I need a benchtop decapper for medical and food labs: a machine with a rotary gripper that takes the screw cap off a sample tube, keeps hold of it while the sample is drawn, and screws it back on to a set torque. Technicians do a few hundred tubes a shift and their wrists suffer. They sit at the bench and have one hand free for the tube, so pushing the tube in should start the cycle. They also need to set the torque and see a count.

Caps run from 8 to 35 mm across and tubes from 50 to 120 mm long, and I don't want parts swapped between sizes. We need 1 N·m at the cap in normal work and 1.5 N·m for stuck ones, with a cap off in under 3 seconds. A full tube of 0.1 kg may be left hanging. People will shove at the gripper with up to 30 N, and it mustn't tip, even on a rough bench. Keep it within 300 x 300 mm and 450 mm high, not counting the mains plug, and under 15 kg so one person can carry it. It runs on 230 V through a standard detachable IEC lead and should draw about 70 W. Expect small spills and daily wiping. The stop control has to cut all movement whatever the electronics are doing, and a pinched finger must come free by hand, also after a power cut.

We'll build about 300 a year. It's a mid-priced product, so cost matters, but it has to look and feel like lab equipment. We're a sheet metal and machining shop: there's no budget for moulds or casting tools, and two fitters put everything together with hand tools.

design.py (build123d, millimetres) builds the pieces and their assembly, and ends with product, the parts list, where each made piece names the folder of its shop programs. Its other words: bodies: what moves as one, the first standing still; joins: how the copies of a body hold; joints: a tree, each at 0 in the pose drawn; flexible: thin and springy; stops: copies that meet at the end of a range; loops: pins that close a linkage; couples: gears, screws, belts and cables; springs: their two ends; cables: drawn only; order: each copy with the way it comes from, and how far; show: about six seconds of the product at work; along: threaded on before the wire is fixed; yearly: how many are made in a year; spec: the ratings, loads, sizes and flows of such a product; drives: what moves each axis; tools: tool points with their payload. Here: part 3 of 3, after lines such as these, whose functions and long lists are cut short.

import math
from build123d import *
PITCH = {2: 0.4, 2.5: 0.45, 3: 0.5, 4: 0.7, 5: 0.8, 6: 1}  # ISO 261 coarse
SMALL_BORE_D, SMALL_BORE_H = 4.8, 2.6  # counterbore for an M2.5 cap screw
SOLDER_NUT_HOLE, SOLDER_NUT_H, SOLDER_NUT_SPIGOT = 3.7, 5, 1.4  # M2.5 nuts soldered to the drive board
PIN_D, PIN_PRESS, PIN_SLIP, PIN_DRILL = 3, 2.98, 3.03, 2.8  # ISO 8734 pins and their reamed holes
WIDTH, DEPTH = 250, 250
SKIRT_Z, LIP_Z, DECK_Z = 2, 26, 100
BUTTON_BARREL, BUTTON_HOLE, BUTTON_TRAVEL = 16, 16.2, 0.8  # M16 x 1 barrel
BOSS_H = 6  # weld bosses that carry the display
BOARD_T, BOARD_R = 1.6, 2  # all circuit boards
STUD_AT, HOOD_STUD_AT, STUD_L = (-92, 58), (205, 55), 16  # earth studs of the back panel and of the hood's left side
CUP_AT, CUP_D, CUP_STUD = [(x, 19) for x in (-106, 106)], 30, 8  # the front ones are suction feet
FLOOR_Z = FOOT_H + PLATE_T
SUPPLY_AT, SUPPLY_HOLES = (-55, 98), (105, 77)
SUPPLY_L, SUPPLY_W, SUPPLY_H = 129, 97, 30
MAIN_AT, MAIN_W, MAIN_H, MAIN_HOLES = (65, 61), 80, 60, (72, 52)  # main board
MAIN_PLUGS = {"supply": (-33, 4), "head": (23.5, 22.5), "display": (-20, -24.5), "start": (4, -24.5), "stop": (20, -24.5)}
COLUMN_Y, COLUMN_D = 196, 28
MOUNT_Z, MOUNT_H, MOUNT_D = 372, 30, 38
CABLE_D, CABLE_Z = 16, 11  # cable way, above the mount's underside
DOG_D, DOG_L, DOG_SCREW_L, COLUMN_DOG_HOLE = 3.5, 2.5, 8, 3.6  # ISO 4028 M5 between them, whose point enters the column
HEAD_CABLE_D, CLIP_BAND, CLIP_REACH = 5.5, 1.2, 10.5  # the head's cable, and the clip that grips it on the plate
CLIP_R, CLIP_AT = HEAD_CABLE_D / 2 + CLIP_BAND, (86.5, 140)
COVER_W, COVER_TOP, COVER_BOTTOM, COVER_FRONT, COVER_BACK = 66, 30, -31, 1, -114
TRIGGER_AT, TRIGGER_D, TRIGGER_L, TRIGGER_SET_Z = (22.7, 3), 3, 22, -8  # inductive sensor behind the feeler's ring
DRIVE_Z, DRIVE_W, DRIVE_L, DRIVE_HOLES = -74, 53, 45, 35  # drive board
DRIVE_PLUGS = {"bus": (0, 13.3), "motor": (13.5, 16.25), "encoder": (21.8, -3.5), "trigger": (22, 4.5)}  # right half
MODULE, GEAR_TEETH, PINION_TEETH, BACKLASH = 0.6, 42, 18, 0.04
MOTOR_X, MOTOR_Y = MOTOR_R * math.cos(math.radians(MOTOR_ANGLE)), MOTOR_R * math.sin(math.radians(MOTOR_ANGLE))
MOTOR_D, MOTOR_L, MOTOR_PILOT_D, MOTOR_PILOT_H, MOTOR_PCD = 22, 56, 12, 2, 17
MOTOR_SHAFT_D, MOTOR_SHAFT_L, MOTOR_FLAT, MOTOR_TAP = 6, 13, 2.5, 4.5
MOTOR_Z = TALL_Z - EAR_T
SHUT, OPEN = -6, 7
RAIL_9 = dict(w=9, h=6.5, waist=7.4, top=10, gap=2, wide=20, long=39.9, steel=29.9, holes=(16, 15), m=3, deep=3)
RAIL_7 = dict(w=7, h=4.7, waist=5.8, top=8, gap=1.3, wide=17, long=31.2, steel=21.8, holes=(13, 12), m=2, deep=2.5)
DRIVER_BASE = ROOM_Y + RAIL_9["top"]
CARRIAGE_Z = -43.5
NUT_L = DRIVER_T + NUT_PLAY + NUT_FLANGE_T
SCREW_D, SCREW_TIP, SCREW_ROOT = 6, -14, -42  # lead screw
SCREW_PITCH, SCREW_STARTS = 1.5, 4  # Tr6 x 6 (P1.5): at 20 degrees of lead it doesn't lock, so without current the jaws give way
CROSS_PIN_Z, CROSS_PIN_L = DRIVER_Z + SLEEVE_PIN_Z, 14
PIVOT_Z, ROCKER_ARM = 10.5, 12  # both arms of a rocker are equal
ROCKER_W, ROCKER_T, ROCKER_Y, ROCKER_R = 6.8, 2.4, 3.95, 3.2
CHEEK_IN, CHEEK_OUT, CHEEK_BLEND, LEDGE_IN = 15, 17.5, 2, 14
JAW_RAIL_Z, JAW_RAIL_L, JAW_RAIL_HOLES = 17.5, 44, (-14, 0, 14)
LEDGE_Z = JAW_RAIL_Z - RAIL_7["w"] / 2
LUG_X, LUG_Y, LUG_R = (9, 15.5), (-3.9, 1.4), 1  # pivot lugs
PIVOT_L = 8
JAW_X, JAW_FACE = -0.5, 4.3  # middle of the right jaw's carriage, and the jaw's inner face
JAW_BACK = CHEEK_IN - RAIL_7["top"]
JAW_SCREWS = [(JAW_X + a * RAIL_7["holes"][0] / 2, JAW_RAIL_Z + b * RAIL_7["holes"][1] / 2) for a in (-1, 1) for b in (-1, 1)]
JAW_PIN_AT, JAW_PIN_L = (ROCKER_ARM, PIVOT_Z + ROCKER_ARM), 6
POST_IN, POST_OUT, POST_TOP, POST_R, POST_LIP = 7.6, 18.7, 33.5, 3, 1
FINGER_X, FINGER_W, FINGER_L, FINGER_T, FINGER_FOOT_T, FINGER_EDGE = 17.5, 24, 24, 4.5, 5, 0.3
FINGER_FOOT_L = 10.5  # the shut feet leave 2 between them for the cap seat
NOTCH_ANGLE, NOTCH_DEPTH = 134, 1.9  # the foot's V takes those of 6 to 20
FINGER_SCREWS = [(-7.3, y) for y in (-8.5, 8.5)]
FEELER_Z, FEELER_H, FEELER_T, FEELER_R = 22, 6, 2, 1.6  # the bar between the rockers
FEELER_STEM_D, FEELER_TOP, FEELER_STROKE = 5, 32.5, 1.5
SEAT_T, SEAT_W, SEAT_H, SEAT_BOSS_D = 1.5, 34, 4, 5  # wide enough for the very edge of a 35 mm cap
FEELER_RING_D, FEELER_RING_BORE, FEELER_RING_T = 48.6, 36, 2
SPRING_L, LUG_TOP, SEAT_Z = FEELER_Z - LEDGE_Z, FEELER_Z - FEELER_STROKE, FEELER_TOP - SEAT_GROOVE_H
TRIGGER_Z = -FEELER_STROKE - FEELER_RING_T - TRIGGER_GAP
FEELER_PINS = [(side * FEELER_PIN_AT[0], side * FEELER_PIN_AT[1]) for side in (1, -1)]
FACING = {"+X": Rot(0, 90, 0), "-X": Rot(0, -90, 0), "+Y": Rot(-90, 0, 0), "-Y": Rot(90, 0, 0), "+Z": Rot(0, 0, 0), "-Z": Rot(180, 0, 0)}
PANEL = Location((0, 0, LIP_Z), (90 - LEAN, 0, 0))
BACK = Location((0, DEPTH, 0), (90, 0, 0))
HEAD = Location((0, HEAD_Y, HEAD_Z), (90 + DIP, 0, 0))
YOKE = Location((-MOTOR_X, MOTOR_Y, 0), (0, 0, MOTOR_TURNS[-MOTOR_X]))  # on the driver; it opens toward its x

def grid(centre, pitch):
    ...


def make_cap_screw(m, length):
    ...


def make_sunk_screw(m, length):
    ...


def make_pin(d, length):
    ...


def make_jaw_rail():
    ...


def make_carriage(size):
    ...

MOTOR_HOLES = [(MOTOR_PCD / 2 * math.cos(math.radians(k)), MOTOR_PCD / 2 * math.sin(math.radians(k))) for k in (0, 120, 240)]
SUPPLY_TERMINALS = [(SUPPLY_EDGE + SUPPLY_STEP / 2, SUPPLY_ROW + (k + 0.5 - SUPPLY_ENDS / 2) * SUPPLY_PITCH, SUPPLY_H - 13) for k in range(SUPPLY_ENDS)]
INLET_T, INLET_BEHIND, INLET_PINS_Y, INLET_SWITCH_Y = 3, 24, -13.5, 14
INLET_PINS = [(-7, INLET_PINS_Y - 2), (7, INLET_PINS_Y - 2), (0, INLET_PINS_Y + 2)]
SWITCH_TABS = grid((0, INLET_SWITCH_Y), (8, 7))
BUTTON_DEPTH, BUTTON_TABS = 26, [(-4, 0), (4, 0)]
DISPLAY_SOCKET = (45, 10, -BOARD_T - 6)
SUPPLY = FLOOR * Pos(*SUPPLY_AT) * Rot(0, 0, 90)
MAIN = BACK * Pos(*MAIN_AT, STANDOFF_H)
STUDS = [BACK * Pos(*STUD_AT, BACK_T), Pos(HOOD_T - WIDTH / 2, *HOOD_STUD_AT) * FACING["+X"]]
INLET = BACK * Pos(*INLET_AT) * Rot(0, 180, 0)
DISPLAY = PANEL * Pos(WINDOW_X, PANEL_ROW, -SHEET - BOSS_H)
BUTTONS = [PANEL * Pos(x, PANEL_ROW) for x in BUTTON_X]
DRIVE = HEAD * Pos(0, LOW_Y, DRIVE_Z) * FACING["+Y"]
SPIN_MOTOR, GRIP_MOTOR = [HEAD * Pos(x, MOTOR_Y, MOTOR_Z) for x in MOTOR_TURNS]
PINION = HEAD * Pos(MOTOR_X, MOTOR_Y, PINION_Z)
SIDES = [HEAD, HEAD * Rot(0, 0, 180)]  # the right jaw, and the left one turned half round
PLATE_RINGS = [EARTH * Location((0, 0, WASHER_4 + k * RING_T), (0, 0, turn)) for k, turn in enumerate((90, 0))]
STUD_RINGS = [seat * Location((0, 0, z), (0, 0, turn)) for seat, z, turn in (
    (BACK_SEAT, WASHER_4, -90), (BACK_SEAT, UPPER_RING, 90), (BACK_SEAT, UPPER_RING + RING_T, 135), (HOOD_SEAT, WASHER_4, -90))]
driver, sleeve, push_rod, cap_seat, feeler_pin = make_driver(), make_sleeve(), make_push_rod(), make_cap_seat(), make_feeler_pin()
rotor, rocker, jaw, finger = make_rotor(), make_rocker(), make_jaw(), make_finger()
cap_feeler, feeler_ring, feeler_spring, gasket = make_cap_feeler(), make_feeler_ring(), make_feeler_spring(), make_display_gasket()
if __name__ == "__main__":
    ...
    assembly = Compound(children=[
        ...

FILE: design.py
        *[side * Pos(ROCKER_ARM, LUG_Y[0], PIVOT_Z) * FACING["+Y"] * make_pin(PIN_D, PIVOT_L) for side in SIDES],  # Pivot pin
        *[side * Pos(ROCKER_ARM, ROCKER_Y, PIVOT_Z) * FACING["-Y"] * rocker for side in SIDES],  # Rocker
        HEAD * Pos(0, 0, -FEELER_RING_T) * feeler_ring,  # Feeler ring-1
        *[HEAD * Pos(x, y) * feeler_pin for x, y in FEELER_PINS],  # Feeler pin
        *[HEAD * Pos(x, y, LEDGE_Z) * feeler_spring for x, y in FEELER_PINS],  # Feeler spring
        HEAD * cap_feeler,  # Cap feeler-1
        HEAD * Pos(0, 0, SEAT_Z) * cap_seat,  # Cap seat-1
        HEAD * Pos(0, 0, SEAT_Z + SEAT_H) * make_sunk_screw(2, 6),  # Seat screw, thread lock-1
        *[side * Pos(0, CHEEK_IN, JAW_RAIL_Z) * FACING["-Y"] * make_jaw_rail() for side in SIDES],  # Jaw rail
        *[side * Pos(x, CHEEK_OUT, JAW_RAIL_Z) * FACING["+Y"] * make_sunk_screw(2, 6) for side in SIDES for x in JAW_RAIL_HOLES],  # Cheek screw, thread lock
        *[side * Pos(JAW_X, CHEEK_IN, JAW_RAIL_Z) * FACING["-Y"] * make_carriage(RAIL_7) for side in SIDES],  # Jaw carriage
        *[side * jaw for side in SIDES],  # Jaw
        *[side * Pos(x, JAW_FACE, z) * FACING["-Y"] * make_sunk_screw(2, 5) for side in SIDES for x, z in JAW_SCREWS],  # Jaw screw, thread lock
        *[side * Pos(JAW_PIN_AT[0], JAW_BACK, JAW_PIN_AT[1]) * FACING["-Y"] * make_pin(PIN_D, JAW_PIN_L) for side in SIDES],  # Jaw pin
        *[side * Pos(FINGER_X, 0, POST_TOP) * finger for side in SIDES],  # Finger
        *[side * Pos(FINGER_X + x, y, POST_TOP + FINGER_FOOT_T - SMALL_BORE_H) * make_cap_screw(2.5, 6) for side in SIDES for x, y in FINGER_SCREWS],  # Finger screw, thread lock
    ])


# ---- The product
def point(place, *xyz):
    return [round(v, 3) for v in (place * Pos(*xyz)).position]


def heading(place, *xyz):
    return [round(v, 5) for v in ((place * Pos(*xyz)).position - place.position).normalized()]


def move(place, *xyz):
    return [round(v, 3) for v in (place * Pos(*xyz)).position - place.position]


def copies(name, last, first=1):
    return [f"{name}-{k}" for k in range(first, last + 1)]


def made(name, material, finish):
    return {name: {"folder": name.lower().replace(" ", "_"), "material": material, "finish": finish}}


def unit(name, material, finish, grams, *threads):
    return {"bought": name, "material": material, "finish": finish, "grams": grams, **({"threads": list(threads)} if threads else {})}


def thread(male, d, x, y, start, end, pitch=None):
    return {"male": male, "d": d, "pitch": pitch or PITCH[d], "from": [x, y, start], "to": [x, y, end]}


def black(name):
    return {"bought": name, "finish": "blackened steel"}


def circlip(name, grams):
    return {**unit(name, "spring steel", "blackened spring steel", grams), "flexible": True}


def dowel(length):
    return unit(f"hardened dowel pin 3 m6 x {length}, steel, ISO 8734", "hardened steel, 60 HRC", "ground steel", round(0.055 * length, 2))


def carriage_threads(size):
    return [thread(False, size["m"], x, y, size["top"], size["top"] - size["deep"]) for x, y in grid((0, 0), size["holes"])]


def put(names, place, *moves):
    """One step of the assembly: the moves lead from the piece's seat outward, in the given frame."""
    names = [names] if isinstance(names, str) else names
    if len(moves) > 1:
        return {"put": names, "path": [move(place, *step) for step in moves]}
    return {"put": names, "from": heading(place, *moves[0]), "travel": round(Vector(moves[0]).length)}


def inside_shell(names, place, *xyz):
    """Fitted from inside the shell, which is open underneath."""
    return {"put": names, "path": [move(place, *xyz), [0, 0, -DECK_Z]]}


def group(name, first, *steps):
    return {"group": name, "steps": [{"put": [first] if isinstance(first, str) else first}, *steps]}


def cable(d, colour, *stations):
    return {"d": d, "finish": colour, "through": [["frame", point(place, *at), heading(place, *way)] for place, at, way in stations]}


def supply_terminal(k, way):
    x, y, z = SUPPLY_TERMINALS[k]
    return SUPPLY, (x + 3.3, y, z + 1.3), (way, 0, 0)


def inlet_tab(at, way):
    return INLET, (*at, -INLET_BEHIND - 8), (0, 0, way)


def ring_end(place, way):
    return place, (17, 0, 1.65), (way, 0, 0)


def main_plug(name, across=0, up=0, way=-1):
    x, y = MAIN_PLUGS[name]
    return MAIN, (x + across, y + up, BOARD_T + 2), (0, 0, way)


def spare_turn(x):
    """An upright loop in a lead that runs from the front panel to the back one."""
    (y, z), r = SPARE_AT, SPARE_R
    return [(WORLD, (x + 1.5 * k, y + r * a, z - r * b), (0, b, a)) for k, (a, b) in enumerate(((0, 1), (1, 0), (0, -1), (-1, 0), (0, 1)))]


WORLD = Location()
FORWARD, ORIGIN = heading(HEAD, 0, 0, 1), point(HEAD, 0, 0, 0)
ALUMINIUM, STRONG_ALUMINIUM = "aluminium 6061-T6", "aluminium 7075-T6"
ANODISED = "#232325 anodised aluminium"
SUPPLY_NAME = "enclosed power supply 24 V 108 W, 4.5 A, 129 x 97 x 30"
INLET_NAME = "IEC appliance inlet with switch and fuse, C14, 10 A, screwed"
BUTTON_NAMES = {"Start": "panel push button 16 mm, momentary, flat 20 mm cap, 3 A",
                "Stop": "panel push button 16 mm, latching, normally closed, flat 20 mm cap, 3 A"}
FOOT_NAME = "rubber foot 15 x 8, screw hole M3, 5 kg"
CUP_NAME = "suction foot 30 x 8, NBR, stud M4 x 8, holds 25 N"
TERMINAL = unit("crimp ring terminal M4, red, 0.5-1.5 mm2", "copper, tinned", "tin", 0.64)
SPIN_NAME = "brushless servo gear motor 22 mm, 24 V 30 W, reinforced planetary gearbox 21:1, 0.46 N m (0.7 peak), 420 rpm, " \
            "6 mm shaft in two ball bearings, 145 N radial at 10 mm, magnetic encoder"
GRIP_NAME = "brushless servo spindle drive 22 mm, 24 V 30 W, planetary gearbox 16:1, thrust bearings, four-start lead screw Tr6 x 6 (P1.5) " \
            "with its flanged bronze nut, flats to order, 260 N (390 peak), magnetic encoder, 2 mm hexagon socket in the rear shaft"
RAIL_9_NAME = "profile rail and carriage miniature 9, long (MGN9H), 56 long, 2.55 kN"
RAIL_7_NAME = "profile rail and carriage miniature 7, long (MR7ML), 44 long, rail tapped M2 at 14 to order, 1.31 kN, static moments 9 / 7.7 / 7.7 N m"
MOTOR_THREADS = [thread(False, 2.5, x, y, 0, -MOTOR_TAP) for x, y in MOTOR_HOLES]
SWING = [round(math.degrees(math.atan(end / ROCKER_ARM)), 2) for end in (SHUT, OPEN)]
HANDS = list(enumerate(zip(("right", "left"), SIDES), 1))

CABLE_Y, CABLE_TOP, CLIP_Z = COLUMN_Y + 5, MOUNT_Z + CABLE_Z - 1, FLOOR_Z + CLIP_R
SPARE_AT, SPARE_R, CLIP_X = (98, 62), 20, CLIP_AT[0] + CLIP_REACH

product = {
    "name": "Benchtop sample tube decapper with rotary gripper",
    "yearly": 300,
    "pieces": {
        **made("Hood", "steel DC01", "white paint"),
        **made("Front panel", "steel DC01", "white paint"),
        **made("Back panel", "steel DC01", "white paint"),
        **made("Shell angle", "steel DC01", "white paint"),
        **made("Back angle", "steel DC01", "white paint"),
        **made("Bottom plate", "mild steel S235", "zinc steel"),
        **made("Ballast plate", "mild steel S235", "zinc steel"),
        **made("Display gasket", "foam", "black rubber"),
        **made("Main board", "FR4", "green plastic"),
        **made("Drive board", "FR4", "green plastic"),
        **made("Column socket", ALUMINIUM, "aluminium"),
        **made("Column", "stainless steel 304", "chrome"),
        **made("Foot ring", ALUMINIUM, ANODISED),
        **made("Head mount", ALUMINIUM, ANODISED),
        **made("Bracket", ALUMINIUM, ANODISED),
        **made("Head cover", "steel DC01", "white paint"),
        **made("Gripper housing", ALUMINIUM, ANODISED),
        **made("Gripper lid", "aluminium 5052-H32", ANODISED),
        **made("Motor plate", ALUMINIUM, "aluminium"),
        **made("Main shaft", "alloy steel 42CrMo4", "bright steel"),
        **made("Gear", "case-hardening steel 16MnCr5", "bright steel"),
        **made("Pinion", "case-hardening steel 16MnCr5", "bright steel"),
        **made("Index flag", "stainless steel 303", "stainless steel"),
        **made("Driver", STRONG_ALUMINIUM, "aluminium"),
        **made("Sleeve", "phosphor bronze", "bronze"),
        **made("Push rod", "alloy steel 42CrMo4", "blackened steel"),
        **made("Rotor", STRONG_ALUMINIUM, ANODISED),
        **made("Rocker", "tool steel O1", "blackened steel"),
        **made("Jaw", "steel C45", "blackened steel"),
        **made("Finger", "stainless steel 304", "chrome"),
        **made("Cap feeler", STRONG_ALUMINIUM, ANODISED),
        **made("Cap seat", STRONG_ALUMINIUM, ANODISED),
        **made("Feeler pin", "alloy steel 42CrMo4", "blackened steel"),
        **made("Feeler ring", "steel DC01", "zinc steel"),
        **made("Feeler spring", "stainless steel 304", "blackened steel"),
        "Foot": unit(FOOT_NAME, "rubber", "black rubber", 1.1),
        "Foot washer": unit(FOOT_NAME, "zinc steel", "zinc steel", 0.37),
        "Suction foot": unit(CUP_NAME, "rubber NBR", "black rubber", 2.7),
        "Suction foot stud": unit(CUP_NAME, "zinc steel", "zinc steel", 1.7, thread(True, 4, 0, 0, 0, CUP_STUD)),
        "Power supply": unit(SUPPLY_NAME, "aluminium", "aluminium", 340, *[thread(False, 3, x, y, 0, 2) for x, y in grid((0, 0), SUPPLY_HOLES)]),
        "Terminal cover": unit(SUPPLY_NAME, "pc", "clear", 2),
        "Mains inlet": unit(INLET_NAME, "pa6", "black plastic", 28),
        "Mains switch rocker": unit(INLET_NAME, "pc", "red plastic", 1.5),
        "Display": unit("serial display module 3.9 inch, 480 x 128, projected capacitive touch, bonded cover glass 95.4 x 42.9, 5 V 0.8 W", "glass", "#2a2a2a plastic", 70),
        **{piece: entry for name, bought in BUTTON_NAMES.items() for piece, entry in (
            (f"{name} button", unit(bought, "stainless steel 304", "chrome", 13.7, thread(True, BUTTON_BARREL, 0, 0, 0, -15, 1))),
            (f"{name} button cap", unit(bought, "stainless steel 304", "chrome", 5)),
            (f"{name} button nut", unit(bought, "nickel brass", "nickel", 2.4, thread(False, BUTTON_BARREL, 0, 0, 0, 3, 1))))},
        "Standoff": {"bought": "STANDOFF M3x10"},
        "Weld boss": unit("tapped weld stud M3, 6 x 6, ISO 13918 IT, steel 4.8, copper plated", "mild steel S235", "copper plated steel", 1,
                          thread(False, 3, 0, 0, BOSS_H, 1)),
        "Earth stud": unit("weld stud M4 x 16, ISO 13918 PT, steel 4.8, copper plated", "mild steel S235", "copper plated steel", 1.4,
                           thread(True, 4, 0, 0, 2, STUD_L)),
        "Toothed lock washer": unit("toothed lock washer DIN 6798 A 4.3", "spring steel", "zinc steel", 0.2),
        "Cable bush": unit("nylon cable bush 16 x 14 x 6, push-in with barbed ribs, flanged", "pa6", "black plastic", 0.4),
        "Plate ring terminal": TERMINAL,
        "Stud ring terminal": TERMINAL,
        "Cable clip": {**unit("nylon P-clip 5 mm, 10 wide, M4, black", "pa6", "black plastic", 0.65), "flexible": True},
        "Trigger sensor": unit("inductive proximity sensor, plain barrel 3 x 22, flush, 24 V, NPN, 1 mm range", "stainless steel 304", "stainless steel", 1),
        "Spin motor": unit(SPIN_NAME, "steel", "stainless steel", 125, *MOTOR_THREADS),
        "Spin motor shaft": unit(SPIN_NAME, "steel", "ground steel", 2),
        "Grip motor": unit(GRIP_NAME, "steel", "stainless steel", 125, *MOTOR_THREADS),
        "Lead screw": unit(GRIP_NAME, "stainless steel 420", "ground steel", 10, thread(True, SCREW_D, 0, 0, SCREW_ROOT - MOTOR_Z, SCREW_TIP - MOTOR_Z, SCREW_PITCH)),
        "Lead nut": unit(GRIP_NAME, "phosphor bronze", "bronze", 4.2, thread(False, SCREW_D, 0, 0, 0, -NUT_L, SCREW_PITCH)),
        "Driver rail": unit(RAIL_9_NAME, "bearing steel", "ground steel", 21),
        "Driver carriage": unit(RAIL_9_NAME, "bearing steel", "ground steel", 26, *carriage_threads(RAIL_9)),
        "Jaw rail": unit(RAIL_7_NAME, "bearing steel", "blackened steel", 10, *[thread(False, 2, x, 0, 0, RAIL_7["h"]) for x in JAW_RAIL_HOLES]),
        "Jaw carriage": unit(RAIL_7_NAME, "bearing steel", "blackened steel", 14, *carriage_threads(RAIL_7)),
        "Front bearing outer ring": {"bought": "BEARING 6902"}, "Front bearing inner ring": {"bought": "BEARING 6902"},
        "Thrust bearing outer ring": {"bought": "BEARING 6802"}, "Thrust bearing inner ring": {"bought": "BEARING 6802"},
        "Rear bearing outer ring": {"bought": "BEARING 688"}, "Rear bearing inner ring": {"bought": "BEARING 688"},
        "Bore circlip": circlip("bore circlip DIN 472 28 x 1.2, groove 29.4 x 1.3", 1.78),
        "Shaft circlip": circlip("shaft snap ring 15 x 1, circlip without lugs, groove 14.3 x 1.1", 0.55),
        "Snap ring": circlip("bore snap ring SB 24 x 1.2, circlip without lugs, groove 25.2 x 1.3", 1),
        "Key": unit("parallel key DIN6885 A 2 x 2 x 6, steel C45", "steel C45", "bright steel", 0.18),
        "Housing dowel": dowel(10), "Cross pin": dowel(CROSS_PIN_L), "Rod pin": dowel(PIVOT_L), "Pivot pin": dowel(PIVOT_L), "Jaw pin": dowel(JAW_PIN_L),
        "Mount dog screw, thread lock": unit("set screw with dog point ISO 4028 M5 x 8, 2.5 mm hexagon socket", "alloy steel 42CrMo4", "blackened steel", 0.8,
                                             thread(True, 5, 0, 0, 0, DOG_L - DOG_SCREW_L)),
        "Foot ring seal": {"bought": "ORING 27x1.5"},
        "Angle nut": {"bought": "CLINCH M3"}, "Back nut": {"bought": "CLINCH M3"}, "Inlet nut": {"bought": "CLINCH M3"},
        "Board nut": unit("solder nut M2.5, 5.1 x 5, for a 3.7 hole, tinned steel", "steel", "tin", 0.66, thread(False, 2.5, 0, 0, -SOLDER_NUT_SPIGOT, SOLDER_NUT_H)),
        "Shell washer": {"bought": "ISO7089 M3"}, "Earth washer": {"bought": "ISO7089 M4"},
        "Earth nut": {"bought": "ISO4032 M4"},
        "Foot screw": {"bought": "ISO4762 M3x10"}, "Earth screw": {"bought": "ISO4762 M4x10"}, "Clip screw": {"bought": "ISO4762 M4x10"},
        "Supply screw, thread lock": {"bought": "ISO4762 M3x6"},  # enters 1.4 to 2, whatever the plate's thickness; the supply allows 2 at most
        "Shaft screw, thread lock": {"bought": "ISO4762 M3x12"}, "Plate screw, thread lock": {"bought": "ISO4762 M3x12"},
        "Shell screw": {"bought": "ISO4762 M3x20"}, "Back screw": {"bought": "ISO7380 M3x6"},
        "Board screw": {"bought": "ISO4762 M3x6"}, "Display screw": {"bought": "ISO4762 M3x6"}, "Rail screw, thread lock": {"bought": "ISO4762 M3x6"},
        "Socket screw": {"bought": "ISO4762 M6x20"}, "Clamp screw": {"bought": "ISO4762 M5x20"}, "Housing screw": {"bought": "ISO4762 M4x14"},
        "Inlet screw": {"bought": "ISO10642 M3x8"}, "Bracket screw": {"bought": "ISO10642 M5x14"}, "Ballast screw": {"bought": "ISO10642 M5x14"},
        "Mount set screw": black("ISO4026 M5x5"), "Pinion set screw, thread lock": black("ISO4026 M2.5x2.5"), "Sensor set screw, thread lock": black("ISO4026 M3x3"),
        "Lid screw": {"bought": "ISO7380 M3x6"}, "Cover screw": {"bought": "ISO7380 M3x6"}, "Driver screw, thread lock": {"bought": "ISO7380 M3x5"},
        "Long screw": {"bought": "ISO4762 M2.5x25"}, "Motor screw, thread lock": {"bought": "ISO4762 M2.5x8"},
        "Rotor screw, thread lock": black("ISO4762 M2.5x5"), "Finger screw, thread lock": black("ISO4762 M2.5x6"),
        "Cheek screw, thread lock": black("ISO10642 M2x6"), "Jaw screw, thread lock": black("ISO10642 M2x5"), "Seat screw, thread lock": black("ISO10642 M2x6"),
    },
    "bodies": {
        "frame": ["Bottom plate-1"],
        "rotor": ["Rotor-1", "Main shaft-1", "Front bearing inner ring-1", "Rear bearing inner ring-1", "Shaft circlip-1", "Key-1", "Gear-1",
                  "Index flag-1", "Shaft screw, thread lock-1", *copies("Rotor screw, thread lock", 4), *copies("Pivot pin", 2), *copies("Jaw rail", 2), *copies("Cheek screw, thread lock", 6),
                  *copies("Feeler spring", 2)],
        "feeler": ["Cap feeler-1", "Cap seat-1", "Seat screw, thread lock-1", "Feeler ring-1", *copies("Feeler pin", 2)],
        "pinion": ["Pinion-1", "Spin motor shaft-1", "Pinion set screw, thread lock-1"],
        "lead screw": ["Lead screw-1"],
        "driver": ["Driver-1", "Driver carriage-1", "Lead nut-1", "Thrust bearing outer ring-1", "Snap ring-1", *copies("Driver screw, thread lock", 4)],
        "push rod": ["Push rod-1", "Rod pin-1", "Cross pin-1", "Sleeve-1", "Thrust bearing inner ring-1", "Shaft circlip-2"],
        **{f"{hand} rocker": [f"Rocker-{k}"] for k, (hand, side) in HANDS},
        **{f"{hand} jaw": [f"Jaw-{k}", f"Jaw carriage-{k}", f"Jaw pin-{k}", f"Finger-{k}", *copies("Jaw screw, thread lock", 4 * k, 4 * k - 3),
                           *copies("Finger screw, thread lock", 2 * k, 2 * k - 1)] for k, (hand, side) in HANDS},
        "start button": ["Start button cap-1"],
        "stop button": ["Stop button cap-1"],
        "mains switch": ["Mains switch rocker-1"],
    },
    "joins": [
        ["Front panel-1", "Hood-1", "weld"],  # TIG, dressed flush
        *[[name, "Hood-1", "weld"] for name in copies("Shell angle", 2) + copies("Back angle", 2)],  # spot welds
        *[[name, "Front panel-1", "weld"] for name in copies("Weld boss", 4)],  # capacitor discharge
        ["Earth stud-1", "Back panel-1", "weld"], ["Earth stud-2", "Hood-1", "weld"],  # capacitor discharge
        *[[name, f"Shell angle-{1 + k // 3}", "press"] for k, name in enumerate(copies("Angle nut", 6))],
        *[[name, f"Back angle-{1 + k // 2}", "press"] for k, name in enumerate(copies("Back nut", 4))],
        *[[name, "Back panel-1", "press"] for name in copies("Inlet nut", 2) + copies("Standoff", 4)],
        *[[name, "Drive board-1", "solder"] for name in copies("Board nut", 4)],
        ["Display gasket-1", "Display-1", "glue"],  # self-adhesive
        ["Column-1", "Column socket-1", "clamp"],
        ["Foot ring-1", "Hood-1", "glue"],  # bedded in silicone, so spills can't pass under it
        ["Foot ring seal-1", "Column-1", "press"],  # squeezed 20%
        ["Cable bush-1", "Bracket-1", "press"],
        *[[name, "Gripper housing-1", "press"] for name in copies("Housing dowel", 2)],
        ["Pinion-1", "Spin motor shaft-1", "glue"],  # retaining compound, besides the set screw on the flat
        ["Rod pin-1", "Push rod-1", "press"],
        *[[name, "Rotor-1", "press"] for name in copies("Pivot pin", 2)],
        *[[f"Jaw pin-{k}", f"Jaw-{k}", "press"] for k in (1, 2)],
        *[[name, "Feeler ring-1", "press"] for name in copies("Feeler pin", 2)],
        *[[name, "Cap feeler-1", "glue"] for name in copies("Feeler pin", 2)],  # retaining compound; the bar lies on the pins' shoulders
    ],
    "joints": [
        {"name": "spin", "type": "hinge", "on": "frame", "moves": "rotor", "at": ORIGIN, "axis": FORWARD},
        {"name": "pinion", "type": "hinge", "on": "frame", "moves": "pinion", "at": point(PINION, 0, 0, 0), "axis": FORWARD},
        {"name": "grip", "type": "slide", "on": "frame", "moves": "driver", "at": point(HEAD, 0, DRIVER_BASE, CARRIAGE_Z), "axis": FORWARD, "range": [SHUT, OPEN]},
        {"name": "lead screw", "type": "hinge", "on": "frame", "moves": "lead screw", "at": point(GRIP_MOTOR, 0, 0, 0), "axis": FORWARD},
        {"name": "push rod", "type": "slide", "on": "rotor", "moves": "push rod", "at": point(HEAD, 0, 0, CROSS_PIN_Z), "axis": FORWARD, "range": [SHUT, OPEN]},
        *[{"name": f"{hand} rocker", "type": "hinge", "on": "rotor", "moves": f"{hand} rocker", "at": point(side, ROCKER_ARM, ROCKER_Y - ROCKER_T / 2, PIVOT_Z),
           "axis": heading(side, 0, 1, 0), "range": SWING} for k, (hand, side) in HANDS],
        *[{"name": f"{hand} jaw", "type": "slide", "on": "rotor", "moves": f"{hand} jaw", "at": point(side, JAW_X, JAW_BACK, JAW_RAIL_Z),
           "axis": heading(side, 1, 0, 0), "range": [SHUT, OPEN]} for k, (hand, side) in HANDS],
        {"name": "feeler", "type": "slide", "on": "rotor", "moves": "feeler", "at": point(HEAD, 0, 0, LEDGE_Z / 2), "axis": heading(HEAD, 0, 0, -1), "range": [0, FEELER_STROKE]},
        *[{"name": name, "type": "slide", "on": "frame", "moves": name, "at": point(place, 0, 0, 0), "axis": heading(place, 0, 0, -1), "range": [0, BUTTON_TRAVEL]}
          for name, place in zip(("start button", "stop button"), BUTTONS)],
        {"name": "mains switch", "type": "hinge", "on": "frame", "moves": "mains switch", "at": point(INLET, 0, INLET_SWITCH_Y, INLET_T - 1),
         "axis": heading(INLET, 0, 1, 0), "range": [0, 18]},
    ],
    "stops": [*[{"joint": "grip", "at": end, "between": ["Cross pin-1", "Main shaft-1"]} for end in (SHUT, OPEN)],
              *[{"joint": "feeler", "at": end, "between": [name, "Rotor-1"]} for end, name in ((0, "Feeler ring-1"), (FEELER_STROKE, "Cap feeler-1"))]],
    "springs": [{"copy": f"Feeler spring-{k}", "from": ["rotor", point(HEAD, x, y, LEDGE_Z)], "to": ["feeler", point(HEAD, x, y, FEELER_Z)]}
                for k, (x, y) in enumerate(FEELER_PINS, 1)],
    "loops": [
        {"between": ["push rod", "driver"], "at": point(HEAD, 0, 0, CROSS_PIN_Z), "axis": FORWARD},
        *[{"between": [f"{hand} rocker", "push rod"], "type": "slot", "at": point(side, 0, ROCKER_Y - ROCKER_T / 2, PIVOT_Z),
           "axis": heading(side, 0, 1, 0), "along": heading(side, 1, 0, 0)} for k, (hand, side) in HANDS],
        *[{"between": [f"{hand} rocker", f"{hand} jaw"], "type": "slot", "at": point(side, JAW_PIN_AT[0], ROCKER_Y - ROCKER_T / 2, JAW_PIN_AT[1]),
           "axis": heading(side, 0, 1, 0), "along": FORWARD} for k, (hand, side) in HANDS],
    ],
    "couples": [
        {"follows": "pinion", "drive": "spin", "ratio": -GEAR_TEETH / PINION_TEETH, "between": ["Pinion-1", "Gear-1"]},
        {"follows": "lead screw", "drive": "grip", "ratio": -360 / (SCREW_STARTS * SCREW_PITCH), "starts": SCREW_STARTS, "between": ["Lead screw-1", "Lead nut-1"]},
    ],
    "drives": [
        {"joint": "spin", "by": ["Spin motor-1", "Spin motor shaft-1"], "rated": 1, "peak": 1.5, "speed": 1080},
        {"joint": "grip", "by": ["Grip motor-1", "Lead screw-1"], "rated": 245, "peak": 360, "speed": 26},  # at the driver, for both jaws
    ],
    "tools": [{"on": "Finger-1", "at": point(HEAD, FINGER_X - FINGER_FOOT_L + NOTCH_DEPTH, 0, POST_TOP + FINGER_FOOT_T / 2), "payload_kg": 0.1}],
    # Mains, 100 to 240 V, 1.2 A: inlet, its fuse (T2A, in the live core) and two-pole switch, to the supply.
    # Earth: inlet to the back panel's stud, and from there to the hood's stud and to the bottom plate's screw, on to the supply's case.
    # 24 V, 4.5 A, from the supply to the main board, fused at 3.15 A, through the stop relay and the head cable (24 V, 0 V, RS-485) to the drive board.
    # Stop button (two leads): its closed contact carries the relay's coil current, so it cuts both drives whatever the controllers do.
    # 5 V, 0.6 A and 3.3 V, from the main board's regulators: display (display lead), controller and start button (two leads), which also lets the cap go.
    # 3.3 V, 0.6 A, from the drive board's regulator: controller, both encoders (encoder leads) and the flag sensor on the board.
    # Spin and grip motors, 1.3 A rated and 2 A peak: one DRV8313 bridge each on the drive board (motor leads).
    # While the rotor turns, the grip motor stands and holds with a quarter of its closing current. There is no brake and no fan.
    # After Stop or a power cut the steep lead screw runs back: the grip goes slack, and the jaws are pushed apart by hand.
    # Trigger sensor, 24 V: an input of the drive board (trigger lead). The jaws close with 20 N until they meet something hard of the set size.
    # Each wire to the back panel has a loop, so that the panel is wired and serviced 90 behind the console.
    # The head cable has one more, beyond its clip, which lets it be drawn 110 out of the bracket to be plugged.
    "cables": [
        *[cable(2.2, colour, inlet_tab(pin, -1), (INLET, ((pin[0] + tab[0]) / 2, (pin[1] + tab[1]) / 2, -45), (0, 1, 0)), inlet_tab(tab, 1))
          for colour, pin, tab in (("brown plastic", INLET_PINS[1], SWITCH_TABS[2]), ("blue plastic", INLET_PINS[0], SWITCH_TABS[0]))],
        *[cable(2.2, colour, inlet_tab(tab, -1), (WORLD, (x, 170, 86), (0, -1, 0)), (WORLD, (x - 14, 150, 84), (-1, 0, -0.3)), (WORLD, (x - 27, 172, 71), (0, 1, -0.5)),
                (WORLD, (x - 19, 194, 55), (1, 0, -0.8)), (WORLD, (x - 9, 177, 43), (0, -1, -0.25)), supply_terminal(k, -1))
          for colour, tab, k, x in (("brown plastic", SWITCH_TABS[3], 6, -62), ("blue plastic", SWITCH_TABS[1], 5, -54))],
        cable(2.2, "green plastic", inlet_tab(INLET_PINS[2], -1), (WORLD, (-69, 204, 41), (-1, 0, -0.3)), (WORLD, (-80, 219, 34), (-0.4, 1, -0.2)),
              (WORLD, (-89, 237, 31), (-0.4, 1, 0.2)), ring_end(STUD_RINGS[0], -1)),
        cable(2.2, "green plastic", ring_end(STUD_RINGS[1], 1), (WORLD, (-95, 224, 89), (-0.2, -1, 0)), (WORLD, (-100, 175, 89), (0, -1, 0)),
              (WORLD, (-101, 158, 73), (0, 0, -1)), (WORLD, (-101, 180, 56), (0, 1, -0.15)), (WORLD, (-100, 217, 47), (0, 1, -0.3)),
              (WORLD, (-98, 228, 36), (0.2, 0, -1)), ring_end(PLATE_RINGS[0], -1)),
        cable(2.2, "green plastic", ring_end(STUD_RINGS[2], 1), (WORLD, (-114, 220, 80), (0, -1, 0.2)), (WORLD, (-114, 150, 84), (0, -1, 0)),
              (WORLD, (-116, 135, 70), (0, 0, -1)), (WORLD, (-118, 150, 55), (0, 1, 0)), ring_end(STUD_RINGS[3], -1)),
        cable(2.2, "green plastic", ring_end(PLATE_RINGS[1], 1), (WORLD, (-55, 182, 33), (0.3, -1, 0.35)), supply_terminal(4, -1)),
        *[cable(2.2, colour, supply_terminal(k, 1), (SUPPLY, (SUPPLY_L / 2 + 7, SUPPLY_TERMINALS[k][1], 30), (0, 0, 1)),
                (WORLD, (-12 - 5 * k, 145, 68 + 5 * k), (0.3, -1, 0.5)), (WORLD, (3, 126, 77 + 5 * k), (1, 0, 0)), (WORLD, (27, 152, 71 + 5 * k), (0.3, 1, -0.2)),
                (WORLD, (32, 205, MAIN_AT[1] + MAIN_PLUGS["supply"][1] + pin), (0, 1, 0)), main_plug("supply", up=pin))
          for colour, k, pin in (("red plastic", 1, 2), ("black plastic", 2, -2))],
        cable(HEAD_CABLE_D, "black rubber", main_plug("head", way=1), (WORLD, (96, 180, 84), (0.1, -1, 0)), (WORLD, (99, 112, 76), (0, -1, -0.2)),
              (WORLD, (99, 88, 51), (0, 0, -1)), (WORLD, (CLIP_X, 114, CLIP_Z), (0, 1, 0)), (WORLD, (CLIP_X, 178, CLIP_Z), (0, 1, 0)),
              (WORLD, (76, 199, CLIP_Z + 2), (-1, 0, 0.1)), (WORLD, (55, 178, CLIP_Z + 6), (0, -1, 0.1)), (WORLD, (76, 157, CLIP_Z + 10), (1, 0, 0.1)),
              (WORLD, (96, 177, CLIP_Z + 12), (0, 1, 0)), (WORLD, (76, COLUMN_Y, CLIP_Z + 12), (-1, 0, 0)),
              (WORLD, (18, COLUMN_Y, CLIP_Z + 2), (-1, 0, 0)), (WORLD, (-2, COLUMN_Y, CLIP_Z + 22), (0, 0, 1)),
              (WORLD, (0, CABLE_Y, CABLE_TOP - 20), (0, 0, 1)), (WORLD, (0, CABLE_Y - 20, CABLE_TOP), (0, -1, 0)),
              (WORLD, (0, 154, CABLE_TOP), (0, -1, 0)), (HEAD, (0, -4.2, COVER_BACK + 1), (0, 0, 1)), (DRIVE, (0, DRIVE_L / 2, BOARD_T + 3), (0, -1, 0))),
        cable(3, "grey plastic", (DISPLAY, DISPLAY_SOCKET, (0, 0, -1)), *spare_turn(10), (WORLD, (42, 175, 48), (0.2, 1, 0)), main_plug("display")),
        *[cable(1.4, "white plastic", (place, (x, y, -BUTTON_DEPTH - 7), (0, 0, -1)), *spare_turn(lane + x / 3),
                (WORLD, (MAIN_AT[0] + MAIN_PLUGS[name][0] + x / 3, 200, 50), (0, 1, 0)), main_plug(name, x / 3))
          for name, place, lane in zip(("start", "stop"), BUTTONS, (38, 78)) for x, y in BUTTON_TABS],
        *[cable(2, "black plastic", (HEAD, (side * MOTOR_X, MOTOR_Y - MOTOR_D / 2, MOTOR_Z - MOTOR_L + 2), (0, -1, 0)),
                (DRIVE, (side * DRIVE_PLUGS["motor"][0], DRIVE_L / 2, BOARD_T + 3), (0, -1, 0))) for side in (-1, 1)],
        *[cable(1, "grey plastic", (HEAD, (side * (MOTOR_X + 7.8), MOTOR_Y - 7.8, MOTOR_Z - MOTOR_L + 3), (side, -1, 0)),
                *[(HEAD, (side * DRIVE_PLUGS["encoder"][0], 1.5, DRIVE_Z - back), (0, 0, 1)) for back in (22, 4)],
                (DRIVE, (side * DRIVE_PLUGS["encoder"][0], DRIVE_PLUGS["encoder"][1], BOARD_T + 2), (0, 0, -1))) for side in (-1, 1)],
        cable(2, "black plastic", (HEAD, (*TRIGGER_AT, TRIGGER_Z - TRIGGER_L), (0, 0, -1)), (HEAD, (*TRIGGER_AT, MOTOR_Z), (0, 0, -1)),
              (HEAD, (25, TRIGGER_AT[1], DRIVE_Z + 2), (0, 0, -1)), (DRIVE, (*DRIVE_PLUGS["trigger"], BOARD_T + 2), (0, 0, -1))),
    ],
    "order": [
        {"put": ["Bottom plate-1"]},
        *[put([f"Foot-{k}", f"Foot washer-{k}"], WORLD, (0, 0, -15)) for k in (1, 2)],
        put(copies("Foot screw", 2), WORLD, (0, 0, -25)),
        *[put([f"Suction foot-{k}", f"Suction foot stud-{k}"], WORLD, (0, 0, -20)) for k in (1, 2)],
        put("Ballast plate-1", WORLD, (0, 0, -15)),
        put(copies("Ballast screw", 4), WORLD, (0, 0, -25)),
        put("Column socket-1", WORLD, (0, 0, 20)),
        put(copies("Socket screw", 4), WORLD, (0, 0, 85)),
        put("Column-1", WORLD, (0, 0, 60)),
        put(copies("Clamp screw", 2), WORLD, (140, 0, 0)),
        put(["Power supply-1", "Terminal cover-1"], WORLD, (0, 0, 390)),
        put(copies("Supply screw, thread lock", 4), WORLD, (0, 0, -30)),
        # The supply's terminals and the earth screw are wired now, from above; the wires' other ends wait for the back panel.
        *[put(name, WORLD, (0, 0, 390)) for name in ("Earth washer-1", "Plate ring terminal-1", "Plate ring terminal-2", "Toothed lock washer-1", "Earth screw-1",
                                                     "Cable clip-1", "Clip screw-1")],
        *[group(f"angle {k}", f"Shell angle-{k}", put(copies("Angle nut", 3 * k, 3 * k - 2), WORLD, (0, 0, 25))) for k in (1, 2)],
        *[group(f"back angle {k}", f"Back angle-{k}", put(copies("Back nut", 2 * k, 2 * k - 1), BACK, (0, 0, 25))) for k in (1, 2)],
        group("front", "Front panel-1", put(copies("Weld boss", 4), PANEL, (0, 0, -25))),
        group("display", "Display-1", put("Display gasket-1", PANEL, (0, 0, 10))),
        group("shell", "Hood-1",
              put(["@angle 1", "@angle 2"], WORLD, (0, 0, -45)),
              put(["@back angle 1", "@back angle 2"], BACK, (0, 0, -25)),
              put("@front", PANEL, (0, 0, 70)),
              *[inside_shell([name], STUDS[1], 0, 0, 30) for name in ("Earth stud-2", "Earth washer-3", "Stud ring terminal-4", "Toothed lock washer-4", "Earth nut-3")],
              *[inside_shell(names, PANEL, 0, 0, -20) for names in (["@display"], copies("Display screw", 4))],
              *[put([f"{name} button-1", f"{name} button cap-1"], PANEL, (0, 0, 80)) for name in BUTTON_NAMES],
              inside_shell([f"{name} button nut-1" for name in BUTTON_NAMES], PANEL, 0, 0, -40)),
        put("@shell", WORLD, (0, 0, 400)),
        put(copies("Shell washer", 6), WORLD, (0, 0, -15)),
        put(copies("Shell screw", 6), WORLD, (0, 0, -30)),
        group("foot ring", "Foot ring-1", put("Foot ring seal-1", WORLD, (0, 0, 10))),
        put("@foot ring", WORLD, (0, 0, 305)),
        put("Head mount-1", WORLD, (0, 0, 30)),
        put(["Mount dog screw, thread lock-1", *copies("Mount set screw", 2)], WORLD, (0, 60, 0)),
        put("Bracket-1", HEAD, (0, 0, 200)),
        put(copies("Bracket screw", 4), HEAD, (0, 0, 200)),
        put("Cable bush-1", HEAD, (0, 0, 200)),
        # Push rod, rockers, their pins, sleeve, gears and lead screw go in with lithium EP grease, NLGI 2; feeler, fingers and cap seat stay dry.
        group("push rod", "Push rod-1", put("Rod pin-1", HEAD, (0, 10, 0))),
        *[group(f"{hand} jaw", f"Jaw-{k}",
                put(f"Jaw pin-{k}", side, (0, 15, 0)),
                put([f"Jaw rail-{k}", f"Jaw carriage-{k}"], side, (0, 10, 0)),
                put(copies("Jaw screw, thread lock", 4 * k, 4 * k - 3), side, (0, -25, 0))) for k, (hand, side) in HANDS],
        group("feeler ring", "Feeler ring-1", put(copies("Feeler pin", 2), HEAD, (0, 0, 10))),
        group("spindle", "Rotor-1",
              put(copies("Pivot pin", 2), HEAD, (0, -32, 0)),
              put("Main shaft-1", HEAD, (0, 0, -10)),
              put(copies("Rotor screw, thread lock", 4), HEAD, (0, 0, 30)),
              put("@push rod", HEAD, (0, 0, 60)),
              *[put(f"Rocker-{k}", side, (0, 3, 0), (0, 0, 25)) for k, (hand, side) in HANDS],
              put("@feeler ring", HEAD, (0, 0, -80)),
              put(copies("Feeler spring", 2), HEAD, (0, 0, 20)),
              put("Cap feeler-1", HEAD, (0, 0, 15)),
              put(["@right jaw", "@left jaw"], HEAD, (0, 0, 25)),
              *[put(copies("Cheek screw, thread lock", 3 * k, 3 * k - 2), side, (0, 20, 0)) for k, (hand, side) in HANDS]),
        group("driver", "Driver-1",
              put("Lead nut-1", HEAD * YOKE, (15, 0, 0)),
              put(["Thrust bearing outer ring-1", "Thrust bearing inner ring-1"], HEAD, (0, 0, -40)),
              put("Snap ring-1", HEAD, (0, 0, -30)),
              put("Driver carriage-1", HEAD, (0, -10, 0)),
              put(copies("Driver screw, thread lock", 4), HEAD, (0, 45, 0))),
        group("motors", "Motor plate-1",
              put(["Rear bearing outer ring-1", "Rear bearing inner ring-1"], HEAD, (0, 0, -10)),
              put(["Spin motor-1", "Spin motor shaft-1"], HEAD, (0, 0, -20)),
              put(["Grip motor-1", "Lead screw-1"], HEAD, (0, 0, -100)),
              put(copies("Motor screw, thread lock", 6), HEAD, (0, 0, 45)),
              put("Pinion-1", HEAD, (0, 0, 40)),
              put("Pinion set screw, thread lock-1", HEAD, (0, 15, 0))),
        group("drive board", "Drive board-1", put(copies("Board nut", 4), HEAD, (0, 10, 0))),
        group("gripper", "Gripper housing-1",
              put(copies("Housing dowel", 2), HEAD, (0, 0, -10)),
              put("Driver rail-1", HEAD, (0, 60, 0)),
              put(copies("Rail screw, thread lock", 3), HEAD, (0, 60, 0)),
              put(["Front bearing outer ring-1", "Front bearing inner ring-1"], HEAD, (0, 0, 20)),
              put("Bore circlip-1", HEAD, (0, 0, 10)),
              put("@spindle", HEAD, (0, 0, 55)),
              put("Shaft circlip-1", HEAD, (0, 0, -105)),
              put("Trigger sensor-1", HEAD, (0, 0, -115)),  # set to the feeler's ring
              put("Sensor set screw, thread lock-1", HEAD, (10, 0, 0)),
              put("Sleeve-1", HEAD, (0, 0, -95)),
              put("Cross pin-1", HEAD, (0, 40, 0)),
              put("@driver", HEAD, (0, 0, -95)),
              put("Shaft circlip-2", HEAD, (0, 0, -90)),
              put("Key-1", HEAD, (0, 30, 0)),
              put("Gear-1", HEAD, (0, 0, -80)),
              put("@motors", HEAD, (0, 0, -105)),  # over the last 17 a key in the grip motor's rear shaft runs the lead screw into its nut
              put(copies("Long screw", 2), HEAD, (0, -30, 0)),
              put(copies("Plate screw, thread lock", 2), HEAD, (0, 0, -75)),
              put("Index flag-1", HEAD, (0, 0, -70)),
              put("Shaft screw, thread lock-1", HEAD, (0, 0, -75)),
              put("@drive board", HEAD, (0, 0, -65)),
              put(copies("Long screw", 6, 3), HEAD, (0, -30, 0))),
        put("@gripper", HEAD, (0, 0, 180)),  # the head cable is plugged with the gripper held 90 ahead, and then drawn back into the console
        put(copies("Housing screw", 4), HEAD, (0, 0, -120)),
        put("Gripper lid-1", HEAD, (0, 50, 0)),
        put(copies("Lid screw", 2), HEAD, (-10, 0, 0)),
        put(copies("Lid screw", 4, 3), HEAD, (10, 0, 0)),
        put("Head cover-1", HEAD, (0, 0, 190)),
        put(copies("Cover screw", 4), HEAD, (0, -20, 0)),
        put(copies("Finger", 2), HEAD, (0, 0, 40)),
        put(copies("Finger screw, thread lock", 4), HEAD, (0, 0, 40)),
        put("Cap seat-1", HEAD, (0, 0, 40)),
        put("Seat screw, thread lock-1", HEAD, (0, 0, 40)),  # tightened with the jaws shut, which squares the seat
        # The back panel lies behind the console while all its wires are connected.
        group("back", "Back panel-1",
              put([*copies("Inlet nut", 2), "Earth stud-1"], BACK, (0, 0, 20)),
              put(copies("Standoff", 4), BACK, (0, 0, -15)),
              put(["Mains inlet-1", "Mains switch rocker-1"], INLET, (0, 0, 40)),
              put(copies("Inlet screw", 2), INLET, (0, 0, 15)),
              put("Main board-1", BACK, (0, 0, 40)),
              put(copies("Board screw", 4), BACK, (0, 0, 40)),
              *[put(name, BACK, (0, 0, 40)) for name in ("Earth washer-2", "Stud ring terminal-1", "Toothed lock washer-2", "Earth nut-1",
                                                         "Stud ring terminal-2", "Stud ring terminal-3", "Toothed lock washer-3", "Earth nut-2")]),
        put("@back", BACK, (0, 0, -50)),
        put(copies("Back screw", 4), BACK, (0, 0, -15)),
    ],
    "show": [
        {"move": {"start button": BUTTON_TRAVEL}, "seconds": 0.2},
        {"move": {"start button": 0, "grip": OPEN}, "seconds": 0.6},
        {"move": {"feeler": FEELER_STROKE}, "seconds": 0.2},
        {"move": {"grip": -2}, "seconds": 0.7},
        {"move": {"spin": -720}, "seconds": 1.5},
        {"move": {"spin": 0}, "seconds": 1.5},
        {"move": {"grip": OPEN}, "seconds": 0.6},
        {"move": {"feeler": 0}, "seconds": 0.2},
        {"move": {"grip": 0}, "seconds": 0.5},
    ],
    "spec": {
        "size": [WIDTH, DEPTH, 404],  # without the inlet's flange
        "grams": 12700,
        "volts": 230,
        "watts": 70,
        "loads": [{"joint": "spin", "newton_metres": 1.5},
                  {"on": "Finger-1", "newtons": 150, "way": heading(HEAD, 1, 0, 0), "at": point(HEAD, FINGER_X - 2, 0, POST_TOP + FINGER_L / 2)},
                  {"on": "Rotor-1", "newtons": 30, "way": heading(HEAD, 0, 0, -1)}],
    },
}
